**Background**

Builders of control cabinets need a three-pole isolator switch that sits at the back of the cabinet and is worked from the closed door through an extension shaft. Electricians use it to cut off a machine and lock it off before they work on it. We make moulded low-voltage switchgear.

**Goals**

- Carry 63 A continuously at 400 V, 50 Hz, with insulation rated for 690 V, and switch motors up to 22 kW (AC-23, IEC 60947-3).
- Withstand a 6 kV impulse, and 10 kA faults behind a 63 A fuse.
- Break the current quickly, however slowly the operator turns.
- Need no more than 2.5 N m to switch. Survive 4 N m at either end of travel.
- Take three padlocks at OFF, with shackles of 4 to 6 mm, and none at ON. Hold the door shut at ON.
- Take copper wires of 4 to 16 mm², tightened from the front at 2 N m.

**Constraints**

- Body at most 60 wide, 90 high and 80 mm deep without the shaft. Handle at most 75 mm square, standing out at most 50 mm from the door.
- Complete mass at most 350 g.
- Mounting: 35 x 7.5 top-hat rail (IEC 60715), or two M4 screws at opposite corners of a 25 x 70 mm rectangle.
- Door: sheet up to 3 mm, a 16 mm centre hole and four 4.5 mm holes on a 48 mm square. Its inner face stands 185 ± 1.5 mm in front of the rail's face.
- IP65 at the door front; the wired body finger-safe, IP20.
- 50,000 a year, at a factory cost of 15 euros or less.
- Assembly is bench work with simple fixtures, and nothing is adjusted by hand. A mould may have four side movements at most.

The designer's answer:

**What the numbers ask for**

Three loads set the sizes. The current is 63 A without pause, so I want at least 15 mm² of copper everywhere. The 6 kV impulse asks for 5.5 mm of air between live parts; across an open isolator the test rises to 9.8 kV at sea level. The hand can put 4 N m into the handle, and that torque has to end in something strong, not in the contacts.

**Three poles side by side**

I first consider one pole per deck, stacked along the shaft. A clamp for 16 mm² wire is 14.8 mm tall with its thread and needs 6.2 mm of travel, so a deck takes 21 mm. Three decks make 63 mm, and the cam and detents need about 25 mm more. That is 88 mm against a limit of 80. I put the poles side by side on a 16 mm pitch instead, which makes the base 50 mm wide. It is 80 mm high over its ears, and 70 mm deep to the top of the shaft's neck.

A single hinged blade per pole would need a flexible lead and would leave one long arc. I choose a loose bridge that breaks at both ends. Each gap is 3.5 mm, so a pole opens 7 mm and the arc is split in two. There is no arc chute, which saves cost. The chamber walls have to cool the arcs, and the gas leaves past the terminals, away from the door.

The fixed strips are 8 x 3 mm copper, narrowed to 6 x 3 in the clamp. The bridge is 8 x 2.5. The highest density is 63 / 18 = 3.5 A/mm², right beside the wire that draws the heat away. All of them are flat blanks made in one stroke and silvered after brazing. The tips are silver-tin oxide, 6 mm across, because it resists welding.

**Opening by force, closing by spring**

A spring under each bridge presses it on the fixed tips. With 0.8 mm wire, a 7 mm mean coil and 5.5 coils, the rate is 79,000 x 0.8⁴ / (8 x 7³ x 5.5) = 2.1 N/mm. Compressed 5.9 mm, it gives about 13 N per bridge at ON. At OFF it is compressed 9.4 mm and gives 20 N.

To open, a face cam pushes a comb-shaped carrier backwards, and its three legs drive the bridges off. A lightly welded tip is therefore pushed open, not left to a spring. The cam moves 4.5 mm: 3.5 for the gap and 1 beyond it, so that worn tips still close.

**A fast break from a slow hand**

A separate spring drive with a trigger would give a sure snap, but it adds a driver, a latch and their springs, and the cost aim speaks against it. I try the detents first. Two sprung detents ride on a four-pointed star with its crest at 45 degrees. Their four springs go from 3.5 to 7 mm of compression at 9.7 N/mm, so together they store 4 x ½ x 9.7 x (7² - 3.5²) = 0.71 J. Pushing three bridges open takes 3 x ½ x 2.1 x (9.4² - 5.9²) = 0.17 J. The rest is there for friction.

The star can only run ahead if the hand doesn't hold it back. The square socket in the handle's hub is therefore swept 5 degrees both ways, and with its clearance I estimate 8 degrees of free turn each way. The tips part at 40 degrees, after the crest, so the springs throw them apart. On closing they meet 5 degrees before the crest, under the hand. That slower make stays open: AC-23 also has the tips close on ten times the rated current, so the spring drive named in the check must throw them shut too.

**A shaft that lets the door go**

In 5 mm square bar, 4 N m gives 4,000 / (0.208 x 5³) = 154 MPa of shear. Aluminium 6061 yields in shear at about 160. Grade 7075 yields near 290, which leaves a margin for the pin hole and the lock screw's seat. A 4 mm bar would reach 300 MPa and fail. Steel would do, but at 28 g against 10, and it would need plating.

The shaft stays with the switch. Its pointed end enters the hub as the door shuts, and a 2 mm cross pin runs down a keyway. At ON the pin has turned in front of a fixed steel catch and overlaps it by 1.7 mm, so the door can't open. At OFF the way is free. With the door at its furthest, 186.5 mm from the rail, the pin still clears the catch by 0.5 mm.

**Stops and padlocks at the operator's end**

If only the switch had end stops, the shaft would take every hard turn. I put stops between knob and shroud as well: two lugs at about 24 mm radius, sharing 4,000 / 24.2 = 165 N.

Padlocks pass through windows in the shroud into pockets in the knob. The windows stand at -35, 0 and 180 degrees, and all three line up at OFF only. On the way to ON one pocket passes the arched window, but its floor is high and leaves 2.8 mm, too little for a 4 mm shackle.

**Terminals and rail**

A bare screw point would cut strands, so I use a steel cage that is drawn up and squeezes the wire against the strip. It opens to 6.4 x 6.8 mm for a 16 mm² wire, 5.1 across, and shuts to 0.5 mm. Two identical covers keep the screws in and also roof the arc chambers.

Two fixed hooks take one lip of the rail and a sprung acetal slider takes the other. A steel leaf stops the body from creeping along.

**Making it**

At 50,000 a year moulds pay, so every rigid plastic piece is injection moulded. Pieces that hold or shield live parts are flame-retardant polyamide, mostly with 30% glass. Star wheel, hub and the handle's two plates are plain glass-filled polyamide. Cam, detents and rail slider are acetal; cup, shroud and knob are polycarbonate. The base needs slides on all four sides, which is the limit. Cages and the rail clip are formed from strip. Springs are coiled. The shaft is sawn from extruded bar, pointed and drilled. Terminal screws are cold headed and thread rolled. The other screws, the nuts, the pin and the O-rings are bought.

**Order of assembly**

1. Braze the tips.
2. Drop springs and bridges into the base, then the carrier, which a fixture holds down.
3. Slide in the six terminals and set the covers.
4. Build the head with detents, star, cam, springs and lid, and fix it with two screws.
5. Fit clip, slider and slider spring, then the pinned shaft with its lock screw.
6. Build the handle: hub, catch and cup on the back plate; gasket, front plate, shroud and knob in front.

The handle comes apart again at the door, and its two M4 screws clamp the sheet.

**Check against the brief**

- 63 A continuous: to be tested. I estimate a loss of 3 W per pole.
- 22 kW in AC-23: open until the switch has the spring drive named below, then to be tested.
- 6 kV: not shown for the open gap. Its 7 mm are under the 8 mm tabled for the raised impulse, so either each gap grows to 4 mm or the test at 9.8 kV has to prove it. The impulse between the other live parts, and from live parts to the rail and screws, is to be tested. Insulation for 690 V is to be tested too; hollow dowels on the base keep 10 mm of creepage between the terminals and the head's screws for it.
- 10 kA behind the fuse: to be tested. Above roughly 4 kA peak I expect the bridges to lift for a moment, and they could weld as they fall back. The fuse's cut-off current is still to be compared with this; if it is higher, the contact springs must be stronger.
- Fast break: not met yet. I estimate that the springs throw each tip 1.2 mm ahead of the hand. If let go within about 2 degrees of the crest the switch can stay there, with its contacts shut. If the grease is lost it can stay part open. An arc could burn on there, so before release the switch needs the separate spring drive after all, one that throws the tips the full gap, both open and shut, and still lets the hand force a welded tip open, tested with dry faces too. The model doesn't have this drive yet; it still has only the detents. The body has 10 mm of depth and 50 g left for it; whether it keeps to these and to 2.5 N m is to be checked.
- Switching torque: estimated at 1.6 N m with the detents, to be tested.
- 4 N m: met by the shaft's plain section; its two holes, the sockets and the stops are to be tested.
- Three padlocks at OFF only: met for the openings. The plain windows leave 6.3 mm for a 6 mm shackle, which is close, and the fit of three lock bodies side by side is to be tested.
- Door held at ON: met in nominal geometry, over the whole range of door positions. Whether the last 0.5 mm covers the tolerances of base, shaft and handle is to be worked out; the pull it withstands is to be tested.
- Wires of 4 to 16 mm²: met for size; the grip at 2 N m is to be tested.
- Body 50 x 80 x 70 mm: met. Handle 64.5 mm square, standing out 41 mm: met.
- Mass 300 g: met.
- Rail, screws and door holes: met. In a 3 mm door the hub sits 3 mm further forward and its nose leaves the cup's hole, so only the bores of the two plates guide it there.
- IP65 and IP20: to be tested. The body is finger-safe only once its terminals are wired.
- Assembly without adjustment, and four side movements: met.
- Cost: not costed. Flat copper blanks, one cover for both ends, an unplated shaft and no arc chute serve it; the spring drive will add to it.

A worn switch is replaced whole; only the terminals can be serviced.

design.py (build123d, millimetres) builds the pieces and their assembly, and ends with product, the parts list, where each made piece names the folder of its shop programs. Its other words: bodies: what moves as one, the first standing still; joins: how the copies of a body hold; joints: a tree, each at 0 in the pose drawn; holds_by: the pair that keeps a setting, or hand, or load; stops: copies that meet at the end of a range; couples: gears, screws, belts and cables; followers: pushed along until they touch; springs: their two ends; order: each copy with the way it comes from, and how far; show: about six seconds of the product at work; stands: false if it is held, hung or bolted down; mounted: what a wall, door or bench holds; yearly: how many are made in a year; spec: the ratings, loads, sizes and flows of such a product; tools: tool points with their payload. Part 1 of 2:

FILE: design.py
"""Three-pole 63 A rotary isolator with extension shaft and padlockable door handle, at OFF.

Pieces are drawn in the switch's own frame: X across the poles, Y along the current, Z along the shaft from the back of the base.
"""
from math import cos, radians, sqrt, tan

from build123d import *


DRAFT, ROUND_DRAFT, FIT, PRESS, WALL = 0.5, 0.7, 0.2, 0.05, 1.8
SIDES = (-1, 1)
THROW = 90  # OFF to ON, clockwise from the front

# Base
WIDTH, HEIGHT, DEPTH = 50, 61, 39
PITCH = 16
POLES = (-PITCH, 0, PITCH)
PHASE_WALLS = (-PITCH / 2, PITCH / 2)
EAR_X, EAR_Y, EAR_R, EAR_T, EAR_FLANK, EAR_HOLE = 12.5, 35, 5, 3.5, 55, 4.5  # for two M4 screws
EAR_WINDOW, EAR_WINDOW_TOP, EAR_RELIEF, DIMPLE_D = 9, 9, 0.4, 2.4
RAIL_W, RAIL_FLOOR, RAIL_SLOT, HOOK_REACH, HOOK_FLARE = 35.4, 5, 1.3, 3.2, 0.5  # top-hat rail 35 x 7.5, IEC 60715
BAND, RIB, SIDE_CUT, SIDE_RECESS = 12, 2, 2, 19
POCKET_X, FOOT_POCKET, RAIL_POCKET = 21, 9.5, 11.5
GROOVE_W, GROOVES = 6, ((-18.5, 20.5), (0, 23), (18.5, 20.5))  # Y, and Z of the closed end
MOUTH_W, MOUTH_Z, MOUTH_TOP = 9.8, 11.3, 23.7
CHAMBER_Y, CHAMBER_Z, PHASE_WALL, TERMINAL_WALL = 14.2, 13, 2.4, 18.4
WELL_D, WELL_Z, THROAT_Y = 8.4, 6.6, 5.1
CORE_W, CORE_Y = 3.4, (18.6, 27.5)  # slots in the phase walls
SCREW_X, SCREW_Y, POST_X, BOSS_R, PILOT, PILOT_DEPTH, SCREW_HOLE = 9.3, 14.4, 19.3, 2.8, 2.3, 11, 3.2
DOWEL_D, DOWEL_H = 4.9, 4  # hollow dowels that place the head and keep its screws 10 of creepage from the terminals
HEAD_SCREWS = ((-SCREW_X, SCREW_Y), (SCREW_X, -SCREW_Y))

# Terminal cover
COVER_W, COVER_T, COVER_Z, COVER_TOP = 44.4, 1.6, 22.3, 1.2
TOOTH_TOP, TOOTH_TIP, TOOTH_H = 5, 2.6, 3
FINGER_W, FINGER_H, DRIVER_HOLE, COVER_BAND = 6.6, 1, 6, 1.4
SLEEVE_D, SLEEVE_L, SLEEVE_TOP = 9, 3.5, 40.4

# Rail latch
SLIDER_X, SLIDER_W, SLIDER_TIP, SLIDER_ROOF, SLIDER_BEVEL = 8, 10.8, 39, 6.8, 1.5
FLANGE_W, LIP_T, NOSE_REACH, SLIDER_TRAVEL, BARB_H = 13.4, 2, 2.5, 2.8, 0.9
WINDOW_W, WINDOW_Y, LATCH_POST, LATCH_POST_L, LATCH_AXIS = 5.4, (19.2, 27), 2.4, 2.8, 3.3
LATCH_FLOOR = LATCH_AXIS - 2.2
CLIP_T, CLIP_W, CLIP_FOOT, CLIP_FOOT_H, CLIP_Y, CLIP_END, CLIP_R = 0.4, 5.2, 8.2, 2.5, 18.7, 10, 2
CLIP_LEG, CLIP_SET, CLIP_BARB, CLIP_BARB_Z = 6.4, 12, 0.25, 1  # the leg is set 12 degrees towards the rail
CLIP_FOOT_EDGE = ((CLIP_FOOT / 2, CLIP_FOOT_H), (CLIP_FOOT / 2 + CLIP_BARB, CLIP_BARB_Z), (CLIP_FOOT / 2, CLIP_BARB_Z), (CLIP_FOOT / 2, 0))

# Current path
COPPER_W, STRIP_T, BRIDGE_T, STRIP_Z = 8, 3, 2.5, 22.3  # 18 mm2 in the tongue and 20 in the bridge
STRIP_Y, SHOULDER_W, TONGUE_W = (6, 16.4, 18.8, 26.5), 9.2, 6  # nose, shoulder, tongue, end
BRIDGE_L, BRIDGE_R = 27.4, 2
TIP_Y, TIP_D, TIP_H, TIP_R = 9.8, 6, 0.8, 0.3
GAP, WIPE = 3.5, 1
STROKE = GAP + WIPE
BRIDGE_Z = STRIP_Z - 2 * TIP_H - GAP - BRIDGE_T
CAGE_W, CAGE_L, CAGE_T, CAGE_H, CAGE_BEND, CAGE_Z = 9.4, 8, 1.5, 10, 0.75, 18
CAGE_R = 1.2
CAGE_FLAPS, FLAP_GAP = (3, 4.5), 0.3  # how far the lower and the upper flap pass the screw, and the gap between them
TERMINAL_Y, THREAD, THREAD_PITCH, SCREW_L, SCREW_HEAD, SCREW_HEAD_H, SCREW_SLOT = 23.1, 5, 0.8, 11, 7, 2.8, 1  # for a 1 x 5.5 blade
DOG_D, DOG_L, RUN_OUT = 3.8, 2.3, 1  # backed right out, the screw leaves its thread before its head meets the cover
CAGE_PLAY = (CAGE_W - TONGUE_W) / 2 - CAGE_T
CAGE_OPEN = STRIP_Z + STRIP_T - CAGE_Z - CAGE_H + CAGE_BEND - sqrt(CAGE_BEND**2 - (CAGE_BEND - CAGE_PLAY) ** 2)
CAGE_SHUT = STRIP_Z - CAGE_Z - CAGE_R + sqrt(CAGE_R**2 - (CAGE_R - CAGE_PLAY) ** 2)

# Carrier
LEG_W, LEG_T, BAR_Z, CAM_Z = 10.8, 3.2, 39.5, 44.5

# Head
HEAD_H, HEAD_TOP, LID_T, NOTCH_W, NOTCH_DEPTH = 36, 60, 4, 6.6, 2.6
DECK_Z, DECK_TOP = 51, 53.2
LABEL_W, LABEL_Z, LABEL_R, LABEL_T = 33.5, (41.3, 59.7), 0.8, 0.2
CAM_R, CAM_W, CAM_LEAD, CAM_DWELL, CAM_RAMP = 10, 3.4, 13, 5, 40  # greased; the tips part at 40 degrees, after the star has passed its crest
JOURNAL_D, STUB, STUB_L, STUB_PRESS = 14, (9, 6.6), 4, 0.1
FLANK_AT, FLANK_R, CREST_R, STOP_R, STOP_ARC = (1.6, 4.3), 5.4, 1, 10.4, 45  # greased four-pointed star, and end stops
STAR_Z, STAR_TOP = DECK_TOP + FIT, HEAD_TOP - FIT
NECK_D, NECK_TOP, SOCKET_Z = 16.6, 70, 55
LOCK_Z, LOCK_D, LOCK_L, LOCK_DOG, LOCK_DOG_L, LOCK_DEPTH = 67, 3, 6, 2, 1.5, 1.2  # the screw's dog stands in a hole of the shaft
DETENT_R, DETENT_W, DETENT_T, DETENT_FACE, DETENT_SEAT, DETENT_END, DETENT_Y = 2, 17.2, 6, 7.3, 9.7, 19.3, 3.7  # two springs each, side by side
DETENT_Z = (DECK_TOP + HEAD_TOP) / 2
DETENT_X = FLANK_AT[0] + sqrt((FLANK_R + DETENT_R) ** 2 - FLANK_AT[1] ** 2)
CREST = sum(FLANK_AT) / sqrt(2) + sqrt((FLANK_R - CREST_R) ** 2 - (FLANK_AT[1] - FLANK_AT[0]) ** 2 / 2) + CREST_R
DETENT_LIFT = CREST + DETENT_R - DETENT_X
DETENT_WALL = WIDTH / 2 - WALL
GUSSET_L, GUSSET_T = 4.2, 0.85  # between each pair of springs, ties their seat to the deck

# Shaft, and the handle, whose Z counts from the rear face of the back plate
SHAFT, SHAFT_R, SHAFT_L = 5, 0.6, 145
POINT_D, POINT_ANGLE, PIN_D, PIN_L, PIN_FROM_END = 3, 30, 2, 8, 10
SHAFT_IN, DOOR_PLAY = 19, 2.5
HANDLE_Z = SOCKET_Z + SHAFT_L - SHAFT_IN
PLATE, PLATE_R, PLATE_T, SKIN, BOLT_SQUARE, BOLT_HOLE = 64, 5, 8.5, 2, 48, 4.5  # the door has the same four holes
PLATE_BAND, PLATE_STEP = 2.5, 0.3
NUT_AF, NUT_H, NUT_SEAT, BOLT_SEAT, DOOR = 7, 3.2, 3, 12.6, 3
BOLTS = ((-BOLT_SQUARE / 2, -BOLT_SQUARE / 2), (BOLT_SQUARE / 2, BOLT_SQUARE / 2))
SLOT_W, SLOT_H = 20, 3
CATCH_W, CATCH_T, CATCH_R, CATCH_Z, CATCH_HEAD, CATCH_X = 10, 2, 1, 3.5, 14, (3.8, 19, 23)  # tip, shoulder, end
CATCH_SCREW_X, CATCH_HOLE, CATCH_PILOT, CATCH_BOSS = 12.3, 2.5, 1.8, 5
COLLAR_D, COLLAR_H, CUP_D, CUP_END = 40, 4, 38, 18.5
CUP_THREAD, CUP_PITCH, CUP_BORE, SPIGOT_END = 34, 1.5, 32.2, 9  # the bore lies inside the thread's crests, so the core unscrews
HUB_NOSE, HUB_PROUD = 18, 1
HUB_D, HUB_SHOULDER, DRIVE_D, DRIVE_FLAT, DRIVE_TOP, POST_D, POST_TOP = 14, 16.6, 12, 4.6, 27, 6.4, 35
HUB_FLANGE = (SKIN + FIT - CUP_END, SKIN + FIT + 1.5 - CUP_END)
HUB_SOCKET, LASH, KEYWAY_W, KEYWAY_R = 5.8, 5, 4.6, 6.2  # at their mouths; the lash lets the star run ahead of the hand
FRONT, GASKET_T, GASKET_GAP, SPACER_D, DOOR_HOLE = 61.5, 2, 1.4, 7, 16
FRONT_Z = PLATE_T + GASKET_GAP
RING_CORD, GLAND_D, GLAND_H = 1.5, 16.4, 2.1
SEAL_CORD, SEAL_GLAND_D, SEAL_GLAND_H = 1, 6.6, 0.8  # under the heads of the handle screws
SHROUD, SHROUD_Z, SHROUD_TOP, RING_D, RING_BORE, RING_TOP = 64.5, 11.5, 18, 63, 58, 33.5
PAD_R, PAD_ANGLES, PAD_D, PAD_H = 11.8, (90, 250), 6.6, 1.5  # the shroud's screws, under the knob; uneven, so that it fits one way
PADS = [Vector(PAD_R, 0).rotate(Axis.Z, a) for a in PAD_ANGLES]
LUG_R, LUG_T, LUG_H = 25.4, 2.4, 4  # two lugs stop the knob at OFF and at ON
LOCK_W, LOCK_H, ARCH_H, ARCH_AT, LOCK_POCKET = 9, 12, 8.5, -35, (21, 8)
LOCKS = ((ARCH_AT, 19.8), (0, 23.7), (180, 23.7))  # angle and floor of each pocket; a high floor shuts the arch as it passes, so they lock at OFF only
KNOB_D, KNOB_Z, KNOB_TOP, KNOB_SEAT = RING_BORE - 0.6, SHROUD_TOP + 0.3, 32, POST_TOP + 2.5
GRIP_L, GRIP_W, GRIP_END, GRIP_TOP, GRIP_DRAFT = 56, 13.5, 7.5, 49.5, 4

# Springs: wire, outside diameter, active coils, free length, fitted length
CONTACT_SPRING = (0.8, 7.8, 5.5, 17.5, BRIDGE_Z - WELL_Z)
DETENT_SPRING = (1, 6.4, 6.5, 17, DETENT_WALL - DETENT_SEAT)
SLIDER_SPRING = (0.45, 4.2, 6, 10.5, WINDOW_Y[1] - WINDOW_Y[0])


def up(z):
    return Plane.XY.offset(z)


def down(z):
    """A sketch plane that faces the back; its y runs against Y."""
    return Plane((0, 0, z), x_dir=(1, 0, 0), z_dir=(0, 0, -1))


def end_face(side, y=HEIGHT / 2):
    """A sketch plane on a terminal face, looking in; its y is Z."""
    return Plane((0, side * y, 0), x_dir=(side, 0, 0), z_dir=(0, -side, 0))


def span(x0, x1, y0, y1, mode=Mode.ADD):
    """A rectangle given by its edges."""
    with Locations(((x0 + x1) / 2, (y0 + y1) / 2)):
        Rectangle(abs(x1 - x0), abs(y1 - y0), mode=mode)


def sector(r, start, end):
    with BuildSketch(mode=Mode.PRIVATE) as wedge:
        Polygon((0, 0), *[Vector(2 * r, 0).rotate(Axis.Z, a) for a in (start, (start + end) / 2, end)], align=None)
        Circle(r, mode=Mode.INTERSECT)
    return wedge.sketch


def cover_outline(grow):
    """The terminal cover's panel with its two teeth."""
    with BuildSketch(mode=Mode.PRIVATE) as panel:
        span(-COVER_W / 2, COVER_W / 2, COVER_Z, DEPTH)
        with Locations(*[(x, COVER_Z) for x in PHASE_WALLS]):
            Polygon((-TOOTH_TOP / 2, 0), (-TOOTH_TIP / 2, -TOOTH_H), (TOOTH_TIP / 2, -TOOTH_H), (TOOTH_TOP / 2, 0), align=None)
        if grow:
            offset(amount=grow, kind=Kind.INTERSECTION)
    return panel.sketch


def make_base():
    end, side, rail = HEIGHT / 2, WIDTH / 2, RAIL_W / 2
    with BuildPart() as base:
        with BuildSketch():
            Rectangle(WIDTH, HEIGHT)
        extrude(amount=DEPTH)
        # Recesses and grooves of the two sides
        for s in SIDES:
            with BuildSketch(Plane.YZ.offset(s * side)):
                for e in SIDES:
                    span(e * BAND / 2, e * (end - SKIN), 0, SIDE_RECESS)
                for y, z in GROOVES:
                    span(y - GROOVE_W / 2, y + GROOVE_W / 2, z, DEPTH)
            extrude(amount=-s * SIDE_CUT, mode=Mode.SUBTRACT)
        # Rail recess and the cored back
        with BuildSketch():
            Rectangle(WIDTH + 2, RAIL_W)
        extrude(amount=RAIL_FLOOR, taper=DRAFT, mode=Mode.SUBTRACT)
        slot = FLANGE_W / 2 + FIT
        with BuildSketch():
            for s in SIDES:
                span(s * RIB / 2, s * POCKET_X, rail + WALL, end - WALL)
            span(-CLIP_FOOT / 2 - 1.4, CLIP_FOOT / 2 + 1.4, rail, CLIP_Y + WALL, Mode.SUBTRACT)
            span(-POCKET_X, -RIB / 2, -rail - WALL, WALL - end)
            span(SLIDER_X + slot + WALL, POCKET_X, -rail - WALL, WALL - end)
        extrude(amount=FOOT_POCKET, taper=DRAFT, mode=Mode.SUBTRACT)
        with BuildSketch():
            for s in SIDES:
                for e in SIDES:
                    span(s * RIB / 2, s * POCKET_X, e * BAND / 2, e * rail)
            span(-CLIP_W / 2 - 1.2, CLIP_W / 2 + 1.2, CLIP_END - 1.2, rail, Mode.SUBTRACT)
        extrude(amount=RAIL_POCKET, taper=DRAFT, mode=Mode.SUBTRACT)
        with BuildSketch(up(RAIL_FLOOR)):
            Circle(DIMPLE_D / 2)
        extrude(amount=0.3, mode=Mode.SUBTRACT)
        # Fixed hooks, one at each side; with the slider they hold the rail at three points
        with BuildSketch(down(RAIL_FLOOR - RAIL_SLOT)):
            for s in SIDES:
                span(s * POCKET_X, s * side, HOOK_REACH - rail, -rail - WALL)
        extrude(amount=RAIL_FLOOR - RAIL_SLOT, taper=DRAFT)
        with BuildSketch(Plane.YZ), Locations((rail - HOOK_REACH, RAIL_FLOOR - RAIL_SLOT)):  # flared, so that the base tilts on and off
            Polygon((0, -HOOK_FLARE), (HOOK_REACH - FIT, 0), (0, 0), align=None)
        extrude(amount=side, both=True, mode=Mode.SUBTRACT)
        # Seat of the rail clip, cored on both sides of the rib
        with BuildSketch(up(RAIL_FLOOR)):
            for s in SIDES:
                span(s * RIB / 2, s * (CLIP_W / 2 + 0.1), CLIP_END, rail)
        extrude(amount=RAIL_POCKET - RAIL_FLOOR, taper=DRAFT, mode=Mode.SUBTRACT)
        with BuildSketch():
            span(-CLIP_W / 2 - FIT, CLIP_W / 2 + FIT, CLIP_END - FIT, CLIP_Y + CLIP_T + 0.3)
        extrude(amount=RAIL_FLOOR + CLIP_T + 0.1, taper=DRAFT, mode=Mode.SUBTRACT)
        with BuildSketch():
            span(PRESS - CLIP_FOOT / 2, CLIP_FOOT / 2 - PRESS, CLIP_Y, CLIP_Y + CLIP_T)
        extrude(amount=CLIP_FOOT_H, mode=Mode.SUBTRACT)
        # Slider's T-slot, and the post with a pip for its spring
        with BuildSketch():
            span(SLIDER_X - SLIDER_W / 2 - FIT, SLIDER_X + SLIDER_W / 2 + FIT, -end - 1, 1 - rail)
        extrude(amount=LIP_T + 0.1, mode=Mode.SUBTRACT)
        with BuildSketch(end_face(-1)):
            span(-SLIDER_X - slot - 0.1, -SLIDER_X + slot + 0.1, LIP_T - 0.1, SLIDER_ROOF + 0.1)
        extrude(amount=end - rail + 0.5, taper=DRAFT, mode=Mode.SUBTRACT)
        with BuildSketch(down(SLIDER_ROOF + 0.2)), Locations((SLIDER_X, WINDOW_Y[1] + LATCH_POST_L / 2)):
            Rectangle(LATCH_POST, LATCH_POST_L)
        extrude(amount=SLIDER_ROOF + 0.2 - LATCH_FLOOR - FIT, taper=DRAFT)
        with BuildSketch(end_face(-1, WINDOW_Y[1] + 0.5)), Locations((-SLIDER_X, LATCH_AXIS)):
            Circle(1)
        extrude(amount=1.6)
        # Ears; over each a window for the screw's washer and a relief for its head
        apex = EAR_Y + EAR_R / cos(radians(EAR_FLANK))
        foot = (apex - end + 1) / tan(radians(EAR_FLANK))
        with BuildSketch(mode=Mode.PRIVATE) as ear:
            Polygon((EAR_X - foot, end - 1), (EAR_X + foot, end - 1), (EAR_X, apex), align=None)
            fillet(ear.vertices().sort_by(Axis.Y)[-1], EAR_R)
        with BuildSketch(), PolarLocations(0, 2):
            add(ear.sketch)
        extrude(amount=EAR_T, taper=1)
        with Locations(*[(s * EAR_X, s * EAR_Y, EAR_T) for s in SIDES]):
            Hole(EAR_HOLE / 2, EAR_T)
        for s in SIDES:
            with BuildSketch(end_face(s)):
                span(EAR_X - EAR_WINDOW / 2, EAR_X + EAR_WINDOW / 2, EAR_T, EAR_WINDOW_TOP)
            extrude(amount=WALL + 0.3, mode=Mode.SUBTRACT)
            with BuildSketch(end_face(s)):
                span(EAR_X - EAR_WINDOW / 2, EAR_X + EAR_WINDOW / 2, EAR_WINDOW_TOP, COVER_Z)
            extrude(amount=EAR_RELIEF, mode=Mode.SUBTRACT)
        # Arc chambers, throats that guide the bridges, slots for the carrier's legs, wells for the springs
        outer = side - SIDE_CUT - 1.3
        with BuildSketch(down(DEPTH)):
            for x in POLES:
                x0, x1 = max(x - (PITCH - PHASE_WALL) / 2, -outer), min(x + (PITCH - PHASE_WALL) / 2, outer)
                for e in SIDES:
                    span(x0, x1, e * THROAT_Y, e * CHAMBER_Y)
                span(x - COPPER_W / 2 - 0.45, x + COPPER_W / 2 + 0.45, -CHAMBER_Y, CHAMBER_Y)
        extrude(amount=DEPTH - CHAMBER_Z, taper=DRAFT, mode=Mode.SUBTRACT)
        with BuildSketch(down(DEPTH)), GridLocations(PITCH, 0, 3, 1):
            Rectangle(LEG_W + 0.8, LEG_T + 0.7)
        extrude(amount=DEPTH - WELL_Z, taper=DRAFT, mode=Mode.SUBTRACT)
        with BuildSketch(down(CHAMBER_Z)), GridLocations(PITCH, 0, 3, 1):
            Circle(WELL_D / 2)
        extrude(amount=CHAMBER_Z - WELL_Z, taper=ROUND_DRAFT, mode=Mode.SUBTRACT)
        # Bosses and hollow dowels for the head's screws
        screws = (2 * SCREW_X, 2 * SCREW_Y, 2, 2)
        with BuildSketch(up(CHAMBER_Z)), GridLocations(*screws):
            Circle(BOSS_R - 0.1)
        extrude(amount=DEPTH - CHAMBER_Z, taper=DRAFT)
        with BuildSketch(up(DEPTH)), GridLocations(*screws):
            Circle(DOWEL_D / 2)
        extrude(amount=DOWEL_H, taper=ROUND_DRAFT)
        with BuildSketch(down(DEPTH + DOWEL_H)), GridLocations(*screws):
            Circle(SCREW_HOLE / 2)
        extrude(amount=DOWEL_H, taper=ROUND_DRAFT, mode=Mode.SUBTRACT)
        with BuildSketch(down(DEPTH)), GridLocations(*screws):
            Circle(PILOT / 2 + 0.05)
        extrude(amount=PILOT_DEPTH, taper=ROUND_DRAFT, mode=Mode.SUBTRACT)
        with BuildSketch(up(RAIL_POCKET)), GridLocations(PITCH + 0.6, 2 * (CHAMBER_Y + 2), 2, 2):
            Rectangle(CORE_W, 2.6)
        extrude(amount=DEPTH - PILOT_DEPTH - 1.5 - RAIL_POCKET, taper=DRAFT, mode=Mode.SUBTRACT)
        # Cored phase walls
        with BuildSketch(down(DEPTH)), GridLocations(PITCH, sum(CORE_Y), 2, 2):
            Rectangle(CORE_W, CORE_Y[1] - CORE_Y[0])
        extrude(amount=DEPTH - MOUTH_Z, taper=DRAFT, mode=Mode.SUBTRACT)
        with BuildSketch(down(MOUTH_Z)):  # the mould reaches the pip through here
            span(SLIDER_X - 1.2, SLIDER_X + 1.2, WINDOW_Y[1] - 1.5, WINDOW_Y[1])
        extrude(amount=MOUTH_Z - SLIDER_ROOF + FIT, taper=DRAFT, mode=Mode.SUBTRACT)
        # Terminal pockets, slots for the fixed contacts, under which the chambers vent, seats of the covers
        for s in SIDES:
            with BuildSketch(end_face(s)), GridLocations(PITCH, 0, 3, 1):
                span(-MOUTH_W / 2, MOUTH_W / 2, MOUTH_Z, DEPTH + 1)
            extrude(amount=end - TERMINAL_WALL, taper=DRAFT, mode=Mode.SUBTRACT)
            with BuildSketch(end_face(s, TERMINAL_WALL)), GridLocations(PITCH, 0, 3, 1):
                span(PRESS - SHOULDER_W / 2, SHOULDER_W / 2 - PRESS, STRIP_Z, STRIP_Z + STRIP_T)
            extrude(amount=TERMINAL_WALL - STRIP_Y[1], mode=Mode.SUBTRACT)
            with BuildSketch(end_face(s, TERMINAL_WALL)), GridLocations(PITCH, 0, 3, 1):
                span(-COPPER_W / 2 - 0.1, COPPER_W / 2 + 0.1, STRIP_Z - 0.05, STRIP_Z + STRIP_T + 0.05)
                span(-TIP_D / 2 - FIT, TIP_D / 2 + FIT, STRIP_Z - TIP_H - FIT, STRIP_Z)
            extrude(amount=TERMINAL_WALL - CHAMBER_Y + 0.3, taper=DRAFT, mode=Mode.SUBTRACT)
            with BuildSketch(end_face(s)):
                add(cover_outline(FIT))
            extrude(amount=COVER_T + 0.05, mode=Mode.SUBTRACT)
    return base.part


def make_terminal_cover():
    end, top = HEIGHT / 2, DEPTH + COVER_TOP
    with BuildPart() as cover:
        with BuildSketch(down(DEPTH)):
            span(-COVER_W / 2, COVER_W / 2, COVER_T - end, -end)
        extrude(amount=DEPTH - COVER_Z + TOOTH_H, taper=DRAFT)
        with BuildSketch(end_face(1)):
            add(cover_outline(0))
            with GridLocations(PITCH, 0, 3, 1):
                span(-MOUTH_W / 2, MOUTH_W / 2, 0, MOUTH_TOP, Mode.SUBTRACT)
        extrude(amount=COVER_T, mode=Mode.INTERSECT)
        with BuildSketch(up(COVER_Z - TOOTH_H)), Locations(*[(x, end) for x in PHASE_WALLS]):
            Rectangle(2.2, 1)
        extrude(amount=DEPTH - 1 - COVER_Z + TOOTH_H, taper=DRAFT, mode=Mode.SUBTRACT)
        with BuildSketch(up(COVER_Z - TOOTH_H)), Locations(*[(x, end) for x in POLES]):
            Rectangle(PITCH - TOOTH_TOP - FIT, 0.7)
        extrude(amount=DEPTH - COVER_BAND - COVER_Z + TOOTH_H, taper=DRAFT, mode=Mode.SUBTRACT)
        # The top runs on under the head as the roof of the arc chambers
        with BuildSketch(up(DEPTH)):
            span(-COVER_W / 2, COVER_W / 2, LEG_T / 2 + 2 * FIT, end)
            with Locations(*[(s * SCREW_X, SCREW_Y) for s in SIDES]):
                Circle(DOWEL_D / 2 + FIT, mode=Mode.SUBTRACT)
        extrude(amount=COVER_TOP)
        with BuildSketch(up(top)), GridLocations(PITCH, 0, 3, 1):
            span(-FINGER_W / 2, FINGER_W / 2, TERMINAL_Y, end)
            with Locations((0, TERMINAL_Y)):
                Circle(DRIVER_HOLE / 2 + 1.5)
        extrude(amount=FINGER_H)
        with Locations(*[(x, TERMINAL_Y, top + FINGER_H) for x in POLES]):
            Hole(DRIVER_HOLE / 2, COVER_TOP + FINGER_H)
        # Sleeves round the screws' heads, which lengthen the creepage and take a wire's pull
        with BuildSketch(down(DEPTH)), Locations(*[(x, -TERMINAL_Y) for x in POLES]):
            Circle(SLEEVE_D / 2)
            span(-0.7, 0.7, 0, TERMINAL_Y + COVER_T / 2 - end)
        extrude(amount=SLEEVE_L, taper=DRAFT)
        with BuildSketch(up(DEPTH - SLEEVE_L)), Locations(*[(x, TERMINAL_Y) for x in POLES]):
            Circle(SCREW_HEAD / 2 + FIT)
        extrude(amount=SLEEVE_TOP - DEPTH + SLEEVE_L, taper=ROUND_DRAFT, mode=Mode.SUBTRACT)
        # Ribs that hook into the phase walls
        with BuildSketch(down(DEPTH)), GridLocations(PITCH, 0, 2, 1):
            span(-0.7, 0.7, -CORE_Y[0] - 0.1, -CORE_Y[1] + 0.1)
        extrude(amount=3)
    return cover.part


def make_slider():
    rail, half, top, hook = RAIL_W / 2, SLIDER_W / 2, SLIDER_ROOF - FIT, RAIL_FLOOR - RAIL_SLOT
    with BuildPart() as slider:
        with BuildSketch(mode=Mode.PRIVATE) as plan:
            span(-half, half, half - SLIDER_TIP, -rail)
            with Locations((0, half - SLIDER_TIP)):
                Circle(half)
        with BuildSketch(up(FIT)):
            add(plan.sketch)
        extrude(amount=3)
        with BuildSketch(up(FIT + 3)):
            add(plan.sketch)
        extrude(amount=top - FIT - 3, taper=1)
        with BuildSketch(up(LIP_T + FIT)):
            span(-FLANGE_W / 2, FLANGE_W / 2, -HEIGHT / 2, -rail - 3)
        extrude(amount=top - LIP_T - FIT, taper=DRAFT)
        with BuildSketch(Plane.YZ), Locations((-SLIDER_TIP, top)):
            Polygon((0, -SLIDER_BEVEL), (SLIDER_BEVEL, 0), (0, 0), align=None)
        extrude(amount=half, both=True, mode=Mode.SUBTRACT)
        # Nose with its lead-in ramp
        with BuildSketch(Plane.YZ):
            Polygon((-rail - 1, FIT), (-rail, FIT), (NOSE_REACH - rail, FIT + 3), (NOSE_REACH - rail, hook), (-rail - 1, hook), align=None)
        extrude(amount=half, both=True)
        # Barbed arms that keep it in the base
        barb = SLIDER_TRAVEL - rail
        for s in SIDES:
            with BuildSketch(Plane.YZ.offset(s * (half + FIT))):
                Polygon((-rail - 3.5, RAIL_FLOOR + 0.3), (barb + 1.6, RAIL_FLOOR + 0.3), (barb + 1.6, top), (barb, top + BARB_H), (barb, top), (-rail - 3.5, top), align=None)
            extrude(amount=s * (FLANGE_W / 2 - half - FIT - 0.05))
        with BuildSketch(down(top)):
            span(-WINDOW_W / 2, WINDOW_W / 2, WINDOW_Y[0] + 0.6, WINDOW_Y[1] + 0.3)
            with Locations((0, SLIDER_TIP - 5)):  # for a screwdriver
                SlotOverall(6.6, 1.8)
        extrude(amount=top, taper=DRAFT, mode=Mode.SUBTRACT)
        # Channel for the base's post, seat of the spring
        with BuildSketch(down(top)):
            span(-LATCH_POST / 2 - FIT, LATCH_POST / 2 + FIT, 0, WINDOW_Y[1] + LATCH_POST_L + 0.02)
            span(-SLIDER_SPRING[1] / 2 - FIT, SLIDER_SPRING[1] / 2 + FIT, WINDOW_Y[0] - 0.02, WINDOW_Y[1])
        extrude(amount=top - LATCH_FLOOR, taper=DRAFT, mode=Mode.SUBTRACT)
        with BuildSketch(up(FIT)), Locations((0, -HEIGHT / 2)):
            SlotOverall(WINDOW_W, 1.2)
        extrude(amount=0.7, mode=Mode.SUBTRACT)
    return slider.part


def make_rail_clip():
    """A leaf that presses the rail's lip against the fixed hooks."""
    mid = CLIP_Y + CLIP_T / 2
    with BuildPart() as clip:
        with BuildSketch(Plane.YZ):
            with BuildLine():
                Line((mid, CLIP_FOOT_H), (mid, RAIL_FLOOR - CLIP_R))
                bend = JernArc((mid, RAIL_FLOOR - CLIP_R), (0, 1), CLIP_R + CLIP_T / 2, 90 + CLIP_SET)
                PolarLine(bend @ 1, CLIP_LEG, 180 + CLIP_SET)
            trace(line_width=CLIP_T)
        extrude(amount=CLIP_W / 2, both=True)
        with BuildSketch(end_face(1, CLIP_Y + CLIP_T)):
            Polygon(*[(-x, z) for x, z in CLIP_FOOT_EDGE], *reversed(CLIP_FOOT_EDGE), align=None)
        extrude(amount=CLIP_T)
    return clip.part


def strip_outline():
    """Corners of the fixed contact, each with its radius."""
    nose, shoulder, tongue, end = STRIP_Y
    right = [(COPPER_W / 2, nose, 1.5), (COPPER_W / 2, shoulder, 0), (SHOULDER_W / 2, shoulder, 0), (SHOULDER_W / 2, tongue, 0.5), (TONGUE_W / 2, tongue, 0.4), (TONGUE_W / 2, end, 2)]
    return right + [(-x, y, r) for x, y, r in reversed(right)]


def make_fixed_contact():
    with BuildPart() as strip:
        with BuildSketch() as blank:
            Polygon(*[c[:2] for c in strip_outline()], align=None)
            for x, y, r in strip_outline():
                if r:
                    fillet(blank.vertices().sort_by_distance((x, y))[0], r)
        extrude(amount=STRIP_T)
    return strip.part


def make_bridge():
    with BuildPart() as bridge:
        with BuildSketch():
            RectangleRounded(COPPER_W, BRIDGE_L, BRIDGE_R)
        extrude(amount=BRIDGE_T)
    return bridge.part


def make_contact_tip():
    with BuildPart() as tip:
        with BuildSketch():
            Circle(TIP_D / 2)
        extrude(amount=TIP_H)
        fillet(tip.edges().sort_by(Axis.Z)[-1], TIP_R)
    return tip.part


def make_cage():
    """A strip wrapped into a loop; the M5 thread runs through both flaps. z = 0 is the floor under the wire."""
    mid, t = (CAGE_W - CAGE_T) / 2, CAGE_T
    lower, upper = CAGE_H + t / 2, CAGE_H + 1.5 * t + FLAP_GAP
    with BuildPart() as cage:
        with BuildSketch(Plane.XZ):
            with BuildLine():
                FilletPolyline((0, -t / 2), (-mid, -t / 2), (-mid, CAGE_H / 2), radius=CAGE_R + t / 2)
                FilletPolyline((0, -t / 2), (mid, -t / 2), (mid, CAGE_H / 2), radius=CAGE_R + t / 2)
                FilletPolyline((-mid, CAGE_H / 2), (-mid, lower), (CAGE_FLAPS[0], lower), radius=CAGE_BEND + t / 2)
                FilletPolyline((mid, CAGE_H / 2), (mid, upper), (-CAGE_FLAPS[1], upper), radius=CAGE_BEND + t / 2)
            trace(line_width=t)
        extrude(amount=CAGE_L / 2, both=True)
        with Locations((0, 0, upper + t)):
            Hole(THREAD / 2, 4 * t)
    return cage.part


def make_terminal_screw():
    """z = 0 is its tip."""
    with BuildPart() as screw:
        with BuildSketch():
            Circle(DOG_D / 2)
        extrude(amount=DOG_L)
        with BuildSketch(up(DOG_L)):
            Circle(THREAD / 2)
        extrude(amount=SCREW_L - DOG_L)
        with BuildSketch(up(SCREW_L)):
            Circle(SCREW_HEAD / 2)
        extrude(amount=SCREW_HEAD_H)
        fillet(screw.edges().sort_by(Axis.Z)[-1], 0.5)
        with BuildSketch(down(SCREW_L + SCREW_HEAD_H)):
            Rectangle(SCREW_HEAD + 1, SCREW_SLOT)
        extrude(amount=SCREW_HEAD_H / 2, mode=Mode.SUBTRACT)
    return screw.part


def make_carrier():
    """A comb: its round back rides on the cam, and each leg pushes a bridge off its contacts."""
    edge, top = PITCH + LEG_W / 2, CAM_Z - LEG_T / 2
    with BuildPart() as carrier:
        with BuildSketch(Plane.XZ):
            span(-edge, edge, BAR_Z, top)
            with GridLocations(PITCH, 0, 3, 1):
                span(-LEG_W / 2, LEG_W / 2, BRIDGE_Z + BRIDGE_T, BAR_Z)
        extrude(amount=LEG_T / 2, both=True)
        with BuildSketch(Plane.YZ), Locations((0, top)):
            Circle(LEG_T / 2)
        extrude(amount=PITCH, both=True)
    return carrier.part


def make_head():
    inside = (WIDTH - 2 * WALL, HEAD_H - 2 * WALL)
    with BuildPart() as head:
        with BuildSketch(up(DEPTH)):
            RectangleRounded(WIDTH, HEAD_H, 1)
        extrude(amount=HEAD_TOP - DEPTH, taper=DRAFT)
        # Room for the cam under the deck
        with BuildSketch(up(DEPTH)):
            Rectangle(*inside)
            with GridLocations(2 * SCREW_X, 2 * SCREW_Y, 2, 2):
                Circle(BOSS_R, mode=Mode.SUBTRACT)
        extrude(amount=DECK_Z - DEPTH, taper=DRAFT, mode=Mode.SUBTRACT)
        with BuildSketch(up(DEPTH)):  # the bosses stand on the base's dowels
            Rectangle(*inside)
            with GridLocations(2 * SCREW_X, 2 * SCREW_Y, 2, 2):
                Circle(DOWEL_D / 2 + 0.1)
        extrude(amount=DOWEL_H, taper=DRAFT, mode=Mode.SUBTRACT)
        # Room for the detent over it, with guides and spring seats
        with BuildSketch(down(HEAD_TOP)):
            Rectangle(2 * DETENT_WALL, inside[1] - 0.4)
            for x in (SCREW_X, POST_X):
                with GridLocations(2 * x, 2 * SCREW_Y, 2, 2):
                    Circle(BOSS_R, mode=Mode.SUBTRACT)
            for s in SIDES:
                span(s * (DETENT_WALL - GUSSET_L), s * WIDTH, -GUSSET_T / 2, GUSSET_T / 2, Mode.SUBTRACT)
                for e in SIDES:
                    span(s * DETENT_FACE, s * WIDTH, e * (DETENT_W / 2 + FIT), e * (DETENT_W / 2 + FIT + 1.3), Mode.SUBTRACT)
        extrude(amount=HEAD_TOP - DECK_TOP, taper=DRAFT, mode=Mode.SUBTRACT)
        with BuildSketch(up(HEAD_TOP)), GridLocations(2 * POST_X, 2 * SCREW_Y, 2, 2):
            Circle(SCREW_HOLE / 2 - 0.1)
        extrude(amount=1)
        with Locations((0, 0, HEAD_TOP)):
            Hole(JOURNAL_D / 2 + 0.15, HEAD_TOP - DECK_Z)
        with BuildSketch(down(HEAD_TOP)), GridLocations(2 * SCREW_X, 2 * SCREW_Y, 2, 2):
            Circle(SCREW_HOLE / 2 + FIT)
        extrude(amount=HEAD_TOP - DEPTH, taper=0.6, mode=Mode.SUBTRACT)
        with BuildSketch(up(DECK_Z)), GridLocations(2 * POST_X, 2 * SCREW_Y, 2, 2):
            Circle(1.4)
        extrude(amount=HEAD_TOP - DECK_Z - WALL, taper=1, mode=Mode.SUBTRACT)
        with BuildSketch(up(DEPTH)):  # the rim holds the terminal covers down
            Rectangle(COVER_W + 2 * FIT, HEAD_H + 1)
        extrude(amount=COVER_TOP + 0.05, mode=Mode.SUBTRACT)
    return head.part


def make_lid():
    size = (WIDTH - 2 * FIT, HEAD_H - 2 * FIT)
    holes = [(s * x, e * SCREW_Y) for x in (SCREW_X, POST_X) for s in SIDES for e in SIDES]
    with BuildPart() as lid:
        with BuildSketch(up(HEAD_TOP)):
            RectangleRounded(*size, 0.8)
        extrude(amount=LID_T, taper=1)
        chamfer(lid.edges().group_by(Axis.Z)[-1], 0.4)
        with BuildSketch(up(HEAD_TOP + LID_T)), Locations(*[(x, y * (1 + 2 / SCREW_Y)) for x, y in holes]):
            SlotCenterToCenter(4, NOTCH_W, rotation=90)
        extrude(amount=-NOTCH_DEPTH, mode=Mode.SUBTRACT)
        # Cored underside, with two end stops and ribs over the detents and their springs
        with BuildSketch(up(HEAD_TOP)):
            Rectangle(size[0] - 2 * WALL, 2 * SCREW_Y - NOTCH_W - 2.6)
            Circle(STOP_R + 0.7)
            for a in (THROW, THROW + 180):
                add(sector(STOP_R + 2, a - STOP_ARC / 2, a + STOP_ARC / 2), mode=Mode.SUBTRACT)
            for s in SIDES:
                with GridLocations(0, DETENT_Y, 1, 5):
                    span(s * (STOP_R + 1), s * WIDTH, -0.7, 0.7, Mode.SUBTRACT)
        extrude(amount=LID_T - SKIN, mode=Mode.SUBTRACT)
        with Locations((0, 0, HEAD_TOP + LID_T)):
            Hole(NECK_D / 2 + 0.15)
            with Locations(*holes):
                Hole(SCREW_HOLE / 2)
    return lid.part


def make_rotor():
    disc, outer, inner = CAM_Z + STROKE, CAM_R + CAM_W / 2, CAM_R - CAM_W / 2
    with BuildPart() as rotor:
        # Face cam: two lobes, each a dwell and a helical ramp
        with BuildSketch(up(disc)):
            Circle(outer + FIT)
        extrude(amount=DECK_Z - FIT - disc)
        for a in (0, 180):
            with BuildSketch(down(disc)):
                add(sector(outer, 0.5 - a - CAM_DWELL - CAM_RAMP, CAM_LEAD - a))
                Circle(inner, mode=Mode.SUBTRACT)
            extrude(amount=STROKE, taper=1)
            with BuildSketch(Plane.XZ.rotated((0, 0, a + CAM_DWELL))):
                span(inner - 1, outer + 1, CAM_Z - STROKE - 1, CAM_Z)
            ramp = Edge.make_helix(STROKE * 360 / CAM_RAMP, STROKE, CAM_R, center=(0, 0, CAM_Z))
            sweep(path=ramp.rotate(Axis.Z, a + CAM_DWELL), is_frenet=True, mode=Mode.SUBTRACT)
        # Thrust ring under the deck, journal through it, seat for the star wheel's stub
        for d, top in ((JOURNAL_D + 3.4, DECK_Z), (JOURNAL_D, STAR_Z)):
            with BuildSketch(up(disc)):
                Circle(d / 2)
            extrude(amount=top - disc)
        with BuildSketch(up(disc)):
            Rectangle(*[size - STUB_PRESS for size in STUB])
        extrude(amount=STAR_Z - disc, mode=Mode.SUBTRACT)
    return rotor.part


def make_star_wheel():
    """Its points lie on the deck and take a push on the shaft, which so never reaches the contacts."""
    with BuildSketch() as point:
        with Locations(FLANK_AT):
            Circle(FLANK_R)
        with Locations(FLANK_AT[::-1]):
            Circle(FLANK_R, mode=Mode.INTERSECT)
        fillet(point.vertices().sort_by_distance((CREST, CREST))[0], CREST_R)
    with BuildPart() as wheel:
        # Star, cored stub for the cam, stop lugs
        with BuildSketch(down(STAR_TOP)), PolarLocations(0, 4):
            add(point.sketch)
        extrude(amount=STAR_TOP - STAR_Z, taper=DRAFT)
        with BuildSketch(down(STAR_Z)):
            Rectangle(*STUB)
            Rectangle(*[size - 2 * SKIN for size in STUB], mode=Mode.SUBTRACT)
        extrude(amount=STUB_L)
        with BuildSketch(up(STAR_TOP)):
            for a in (45, 225):
                add(sector(STOP_R, a - STOP_ARC / 2, a + STOP_ARC / 2))
        extrude(amount=LID_T - SKIN)
        with BuildSketch(up(STAR_TOP)):
            Circle(NECK_D / 2)
        extrude(amount=NECK_TOP - STAR_TOP, taper=DRAFT)
        with BuildSketch(down(NECK_TOP)):
            Rectangle(SHAFT + 0.35, SHAFT + 0.35)
        extrude(amount=NECK_TOP - SOCKET_Z, taper=DRAFT, mode=Mode.SUBTRACT)
    return wheel.part


def make_tapped_star_wheel():
    with BuildPart() as wheel:
        add(make_star_wheel())
        with BuildSketch(Plane.YZ), Locations((0, LOCK_Z)):  # M3 for the shaft's lock screw
            Circle(LOCK_D / 2)
        extrude(amount=-NECK_D, mode=Mode.SUBTRACT)
    return wheel.part


def make_detent():
    with BuildPart() as detent:
        with BuildSketch() as plan:
            with Locations((DETENT_X, 0)):
                Circle(DETENT_R)
            span(DETENT_FACE, DETENT_END, -DETENT_W / 2, DETENT_W / 2)
            fillet(plan.vertices().sort_by_distance((DETENT_FACE, 0))[:2], 1)
            with Locations((DETENT_END, 0)), GridLocations(0, 2 * DETENT_Y, 1, 2):
                RectangleRounded(2 * (DETENT_END - DETENT_SEAT), DETENT_SPRING[1] + FIT, 0.3, mode=Mode.SUBTRACT)
            span(DETENT_END - GUSSET_L, DETENT_END, -DETENT_Y, DETENT_Y, Mode.SUBTRACT)
        extrude(amount=DETENT_T / 2, both=True)
    return detent.part


def make_label():
    with BuildPart() as label:
        with BuildSketch():
            RectangleRounded(LABEL_Z[1] - LABEL_Z[0], LABEL_W, LABEL_R)
        extrude(amount=LABEL_T)
    return label.part


def make_shaft():
    hole = LOCK_DOG / 2 + 0.05
    with BuildPart() as shaft:
        with BuildSketch():
            RectangleRounded(SHAFT, SHAFT, SHAFT_R)
        extrude(amount=SHAFT_L)
        # Point, hole for the pin, and one drilled seat for the lock screw, which keys the shaft
        with BuildSketch(Plane.XZ), Locations((POINT_D / 2, SHAFT_L)):
            Polygon((0, 0), (SHAFT, -SHAFT / tan(radians(POINT_ANGLE))), (SHAFT, 0), align=None)
        revolve(axis=Axis.Z, mode=Mode.SUBTRACT)
        with BuildSketch(Plane.XZ), Locations((0, SHAFT_L - PIN_FROM_END)):
            Circle(PIN_D / 2)
        extrude(amount=SHAFT, both=True, mode=Mode.SUBTRACT)
        with BuildSketch(up(LOCK_Z - SOCKET_Z)), Locations((-SHAFT / 2, 0)):
            Polygon((0, 0), (LOCK_DEPTH + hole / tan(radians(59)), 0), (LOCK_DEPTH, hole), (0, hole), align=None)
        revolve(axis=Axis((0, 0, LOCK_Z - SOCKET_Z), (1, 0, 0)), mode=Mode.SUBTRACT)
    return shaft.part


def drive_plan(grow):
    """Round with three flats, so that the knob fits one way only."""
    flat = DRIVE_FLAT + grow
    with BuildSketch(mode=Mode.PRIVATE) as plan:
        Circle(DRIVE_D / 2 + grow)
        span(-DRIVE_D, flat, -flat, flat, Mode.INTERSECT)
    return plan.sketch


def make_hub():
    nose, waist, corner = -CUP_END - HUB_PROUD, HUB_SOCKET / 2 / cos(radians(LASH)), HUB_SOCKET / sqrt(2)
    with BuildPart() as hub:
        with BuildSketch(down(HUB_FLANGE[0])):
            Circle(HUB_NOSE / 2)
        extrude(amount=HUB_FLANGE[0] - nose, taper=1)
        fillet(hub.edges().sort_by(Axis.Z)[0], 0.8)
        # Flange, journal, the post for the knob's screw, and its drive
        for d, z0, z1 in ((HUB_NOSE + 3, *HUB_FLANGE), (HUB_D + 0.8, HUB_FLANGE[1], HUB_SHOULDER), (POST_D, DRIVE_TOP, POST_TOP)):
            with BuildSketch(up(z0)):
                Circle(d / 2)
            extrude(amount=z1 - z0, taper=ROUND_DRAFT)
        with BuildSketch(up(HUB_SHOULDER)):
            add(drive_plan(0))
        extrude(amount=DRIVE_TOP - HUB_SHOULDER, taper=DRAFT)
        with BuildSketch(down(POST_TOP)):
            Circle(PILOT / 2 + 0.05)
        extrude(amount=PILOT_DEPTH, taper=ROUND_DRAFT, mode=Mode.SUBTRACT)
        # Funnel, and a square socket turned both ways by the lash; it drives the shaft in front of the catch's gap
        with BuildSketch(up(nose)):
            Circle(HUB_NOSE / 2 - 2.5)
        extrude(amount=2.2, taper=60, mode=Mode.SUBTRACT)
        with BuildSketch(up(nose)):
            Polygon(*[Vector(r, 0).rotate(Axis.Z, quarter + a) for quarter in range(0, 360, 90) for r, a in ((waist, 0), (corner, 45 - LASH), (corner, 45 + LASH))], align=None)
        extrude(amount=SHAFT_IN + DOOR_PLAY + FIT - nose, taper=DRAFT, mode=Mode.SUBTRACT)
        with BuildSketch(up(nose)):  # keyway for the shaft's pin, wide enough that the square takes the torque
            Circle(KEYWAY_R)
            span(-KEYWAY_W / 2, KEYWAY_W / 2, 0, HUB_D, Mode.INTERSECT)
        extrude(amount=SHAFT_IN - PIN_FROM_END + PIN_D / 2 + DOOR_PLAY + FIT - nose, taper=DRAFT, mode=Mode.SUBTRACT)
        add(hub_gap(), mode=Mode.SUBTRACT)
    return hub.part


def hub_gap():
    """What the catch sweeps in the hub from OFF to ON, with a door up to 3 thick"""
    flat = SHAFT / 2 + 0.1
    with BuildPart(mode=Mode.PRIVATE) as gap:
        with BuildSketch(up(CATCH_Z - DOOR - FIT)):
            Rectangle(2 * HUB_D, 2 * HUB_D)
            span(-HUB_D, flat, -HUB_D, flat, Mode.SUBTRACT)
        extrude(amount=DOOR + CATCH_T + 2 * FIT)
    return gap.part


def make_back_plate():
    tube, rib_at = HUB_FLANGE[1] + DOOR + FIT, CATCH_X[1] - 0.75
    bolts = (BOLT_SQUARE, BOLT_SQUARE, 2, 2)
    with BuildPart() as plate:
        for step, depth in ((0, PLATE_BAND), (PLATE_STEP, PLATE_T)):
            with BuildSketch(down(PLATE_T)):
                RectangleRounded(PLATE - 2 * step, PLATE - 2 * step, PLATE_R - step)
            extrude(amount=depth, taper=1)
        fillet(plate.edges().group_by(Axis.Z)[0], 0.8)
        # Cored and ribbed towards the door
        with BuildSketch(down(PLATE_T)):
            RectangleRounded(PLATE - 2 * SKIN, PLATE - 2 * SKIN, PLATE_R - SKIN)
        extrude(amount=PLATE_T - SKIN, taper=1, mode=Mode.SUBTRACT)
        with BuildSketch(up(SKIN)):
            Circle(HUB_D / 2 + 2.5)
        with BuildSketch(up(SKIN)), GridLocations(*bolts):
            Circle(BOLT_HOLE / 2 + 1.4)
        for turn in (0, 90):
            with BuildSketch(up(SKIN).rotated((0, 0, turn))), GridLocations(2 * rib_at, 0, 2, 1):
                Rectangle(1.5, PLATE - SKIN)
        extrude(amount=PLATE_T - SKIN, taper=DRAFT)
        with BuildSketch(up(SKIN)), GridLocations(*bolts):
            RectangleRounded(12.4, 12.4, 1)
        extrude(amount=NUT_SEAT)
        # Collar under the cup, and fine rays round it
        with BuildSketch(down(0)):
            Circle(COLLAR_D / 2)
            Circle(COLLAR_D / 2 - 1.6, mode=Mode.SUBTRACT)
        extrude(amount=COLLAR_H, taper=1)
        with BuildSketch(down(0)):
            for start in (0, 30, 45, 60):
                with PolarLocations(24.5, 4, start):
                    Rectangle(8, 0.8)
        extrude(amount=0.25)
        # Spigot M34 x 1.5 for the cup, and the hub's bearing
        with BuildSketch(down(0)):
            Circle(CUP_THREAD / 2)
        extrude(amount=SPIGOT_END)
        with BuildSketch(up(-SPIGOT_END)):
            Circle(CUP_THREAD / 2 - SKIN)
        extrude(amount=SPIGOT_END, taper=1, mode=Mode.SUBTRACT)
        with BuildSketch(down(0)):
            Circle(HUB_D / 2 + 2.5)
        extrude(amount=-tube, taper=1)
        with BuildSketch(up(tube)):
            Circle(HUB_D / 2 + 0.55)
        extrude(amount=PLATE_T - tube, taper=ROUND_DRAFT, mode=Mode.SUBTRACT)
        with BuildSketch(), GridLocations(*bolts):  # pockets for ISO 4032 M4
            RegularPolygon(NUT_AF / 2 + 0.1, 6, major_radius=False)
        extrude(amount=NUT_SEAT, mode=Mode.SUBTRACT)
        with Locations((0, 0, PLATE_T)), GridLocations(*bolts):
            Hole(BOLT_HOLE / 2)
        # Seat of the door catch and boss for its screw
        for z, reach in ((SKIN, CATCH_Z - SKIN), (0, -CATCH_BOSS)):
            with BuildSketch(up(z)):
                span(HUB_D / 2 + 1.5, CUP_THREAD / 2 - 1.5, -CATCH_BOSS / 2, CATCH_BOSS / 2)
            extrude(amount=reach, taper=1)
        with Locations((CATCH_SCREW_X, 0, CATCH_Z)):
            Hole(CATCH_PILOT / 2, CATCH_Z + CATCH_BOSS)
        add(catch_way(), mode=Mode.SUBTRACT)
    return plate.part


def catch_way():
    """The slot in the back plate's side, and the two windows behind it that guide the catch."""
    with BuildPart(mode=Mode.PRIVATE) as way:
        with BuildSketch(Plane.YZ.offset(CATCH_X[2] + 2)), Locations((0, CATCH_Z + CATCH_T / 2)):
            Rectangle(SLOT_W, SLOT_H)
        extrude(amount=PLATE / 2)
        with BuildSketch(Plane.YZ.offset(CATCH_X[0])), Locations((0, CATCH_Z)):
            Rectangle(CATCH_W + 2 * FIT, CATCH_T + FIT, align=(Align.CENTER, Align.MIN))
        extrude(amount=PLATE / 2)
    return way.part


def make_catch():
    with BuildPart() as catch:
        with BuildSketch() as blank:
            span(CATCH_X[0], CATCH_X[1], -CATCH_W / 2, CATCH_W / 2)
            span(CATCH_X[1], CATCH_X[2], -CATCH_HEAD / 2, CATCH_HEAD / 2)
            ends = blank.vertices().group_by(Axis.X)
            fillet(ends[0] + ends[-1], CATCH_R)
            with Locations((CATCH_SCREW_X, 0)):
                Circle(CATCH_HOLE / 2, mode=Mode.SUBTRACT)
        extrude(amount=CATCH_T)
    return catch.part


def make_cup():
    with BuildPart() as cup:
        with BuildSketch(down(-COLLAR_H)):
            Circle(CUP_D / 2)
        extrude(amount=CUP_END - COLLAR_H, taper=1.5)
        fillet(cup.edges().sort_by(Axis.Z)[0], 2)
        Hole(CUP_THREAD / 2, SPIGOT_END + 1)  # M34 x 1.5
        with BuildSketch(down(-SPIGOT_END)):
            Circle(CUP_BORE / 2)
        extrude(amount=CUP_END - SKIN - SPIGOT_END, taper=1.5, mode=Mode.SUBTRACT)
        Hole(HUB_NOSE / 2 + FIT, CUP_END)
    return cup.part


def make_gasket():
    with BuildPart() as gasket:
        with BuildSketch():
            RectangleRounded(FRONT, FRONT, PLATE_R)
            Circle(DOOR_HOLE / 2, mode=Mode.SUBTRACT)
            with GridLocations(BOLT_SQUARE, BOLT_SQUARE, 2, 2):
                Circle(SPACER_D / 2 + FIT, mode=Mode.SUBTRACT)
        extrude(amount=GASKET_T)
    return gasket.part

def make_front_plate():
    top, floor = SHROUD_TOP - SKIN, FRONT_Z + SKIN
    with BuildPart() as plate:
        with BuildSketch(up(FRONT_Z)):
            RectangleRounded(FRONT, FRONT, 3)
        extrude(amount=top - FRONT_Z, taper=1)
        # Cored and ribbed under the shroud, with bosses for its screws, screw seats and the O-ring's gland
        with BuildSketch(down(top)):
            RectangleRounded(FRONT - 2 * SKIN, FRONT - 2 * SKIN, 1.5)
        extrude(amount=top - floor, taper=1, mode=Mode.SUBTRACT)
        with BuildSketch(up(floor)):
            Circle(GLAND_D / 2 + WALL)
            with Locations(*PADS):
                Circle(BOSS_R)
        for turn in (0, 90):
            with BuildSketch(up(floor)):
                Rectangle(FRONT - SKIN, 1.4, rotation=turn)
        extrude(amount=top - floor, taper=1)
        with BuildSketch(up(floor)), Locations(*BOLTS):
            Circle(4.4)
        extrude(amount=BOLT_SEAT - floor)
        # Spacers that bear on the door and set the gasket's squeeze
        with BuildSketch(down(FRONT_Z)), GridLocations(BOLT_SQUARE, BOLT_SQUARE, 2, 2):
            Circle(SPACER_D / 2)
        extrude(amount=GASKET_GAP, taper=1)
        with Locations(*[(x, y, BOLT_SEAT) for x, y in BOLTS]):
            CounterBoreHole(BOLT_HOLE / 2, SEAL_GLAND_D / 2, SEAL_GLAND_H, BOLT_SEAT - PLATE_T)
        with Locations((0, 0, top)):
            Hole(GLAND_D / 2, GLAND_H)
        with BuildSketch(down(top)):
            Circle(HUB_D / 2 + 0.3)
            with Locations(*PADS):
                Circle(PILOT / 2 + 0.05)
        extrude(amount=top - FRONT_Z, taper=ROUND_DRAFT, mode=Mode.SUBTRACT)
    return plate.part


def plain_window(side):
    """A padlock window on the X axis."""
    with BuildPart(mode=Mode.PRIVATE) as window:
        with BuildSketch(Plane.YZ.offset(side * (RING_BORE / 2 - 2))):
            span(-LOCK_W / 2, LOCK_W / 2, SHROUD_TOP, SHROUD_TOP + LOCK_H)
        extrude(amount=side * PLATE / 2)
    return window.part


def arch_window():
    """A padlock window in a shallow frame, drawn along X by its neighbour's slide"""
    face, spring_line = Plane.YZ.rotated((0, 0, ARCH_AT)).offset(RING_D / 2 - 1.2), SHROUD_TOP + ARCH_H - LOCK_W / 2
    with BuildPart(mode=Mode.PRIVATE) as window:
        with BuildSketch(face):
            span(-LOCK_W / 2 - 1, LOCK_W / 2 + 1, SHROUD_TOP, SHROUD_TOP + LOCK_H)
        extrude(amount=PLATE / 2, dir=(1, 0, 0))
        with BuildSketch(face):
            with Locations((0, spring_line)):
                Circle(LOCK_W / 2)
            span(-LOCK_W, LOCK_W, 0, spring_line, Mode.SUBTRACT)
            span(-LOCK_W / 2, LOCK_W / 2, SHROUD_TOP, spring_line)
        extrude(amount=5, dir=(-1, 0, 0))
    return window.part


def make_shroud():
    with BuildPart() as shroud:
        with BuildSketch(up(SHROUD_Z)):
            RectangleRounded(SHROUD, SHROUD, 4)
        extrude(amount=SHROUD_TOP - SHROUD_Z, taper=1)
        with BuildSketch(up(SHROUD_TOP)):
            Circle(RING_D / 2)
        extrude(amount=RING_TOP - SHROUD_TOP, taper=ROUND_DRAFT)
        fillet(shroud.edges().sort_by(Axis.Z)[-1], 1)
        with BuildSketch(down(RING_TOP)):
            Circle(RING_BORE / 2 + FIT)
        extrude(amount=RING_TOP - SHROUD_TOP, taper=ROUND_DRAFT, mode=Mode.SUBTRACT)
        with BuildSketch(up(SHROUD_Z)):
            RectangleRounded(FRONT + 0.1, FRONT + 0.1, 2.6)
        extrude(amount=SHROUD_TOP - SKIN - SHROUD_Z, taper=1, mode=Mode.SUBTRACT)
        add([arch_window(), *map(plain_window, SIDES)], mode=Mode.SUBTRACT)
        # Seat of the hub's shoulder, pads for the screws, and the lugs that the walls of the knob's pockets meet
        with Locations(down(SHROUD_TOP - SKIN)):
            CounterBoreHole(DRIVE_D / 2 + FIT, HUB_D / 2 + 0.25, HUB_SHOULDER + FIT - SHROUD_TOP + SKIN)
        with BuildSketch(up(SHROUD_TOP)), Locations(*PADS):
            Circle(PAD_D / 2)
        extrude(amount=PAD_H)
        with Locations(*PADS):
            Hole(SCREW_HOLE / 2)
        for ends in ((0, 180 - THROW), (-180, ARCH_AT - THROW)):
            with BuildSketch(up(SHROUD_TOP)):
                add(sector(LUG_R, *ends))
                Circle(LUG_R - LUG_T, mode=Mode.SUBTRACT)
                for angle in ends:
                    Rectangle(RING_D, LOCK_POCKET[1] + 2 * WALL, rotation=angle, mode=Mode.SUBTRACT)
            extrude(amount=LUG_H, taper=1)
    return shroud.part


def grip_plan(inset):
    x, y = GRIP_END / 2 - inset, GRIP_L / 2 - inset
    with BuildSketch(mode=Mode.PRIVATE) as plan:
        with BuildLine():
            for s in SIDES:
                ThreePointArc((s * x, -s * y), (s * (GRIP_W / 2 - inset), 0), (s * x, s * y))
                Line((s * x, s * y), (-s * x, s * y))
        make_face()
    return plan.sketch
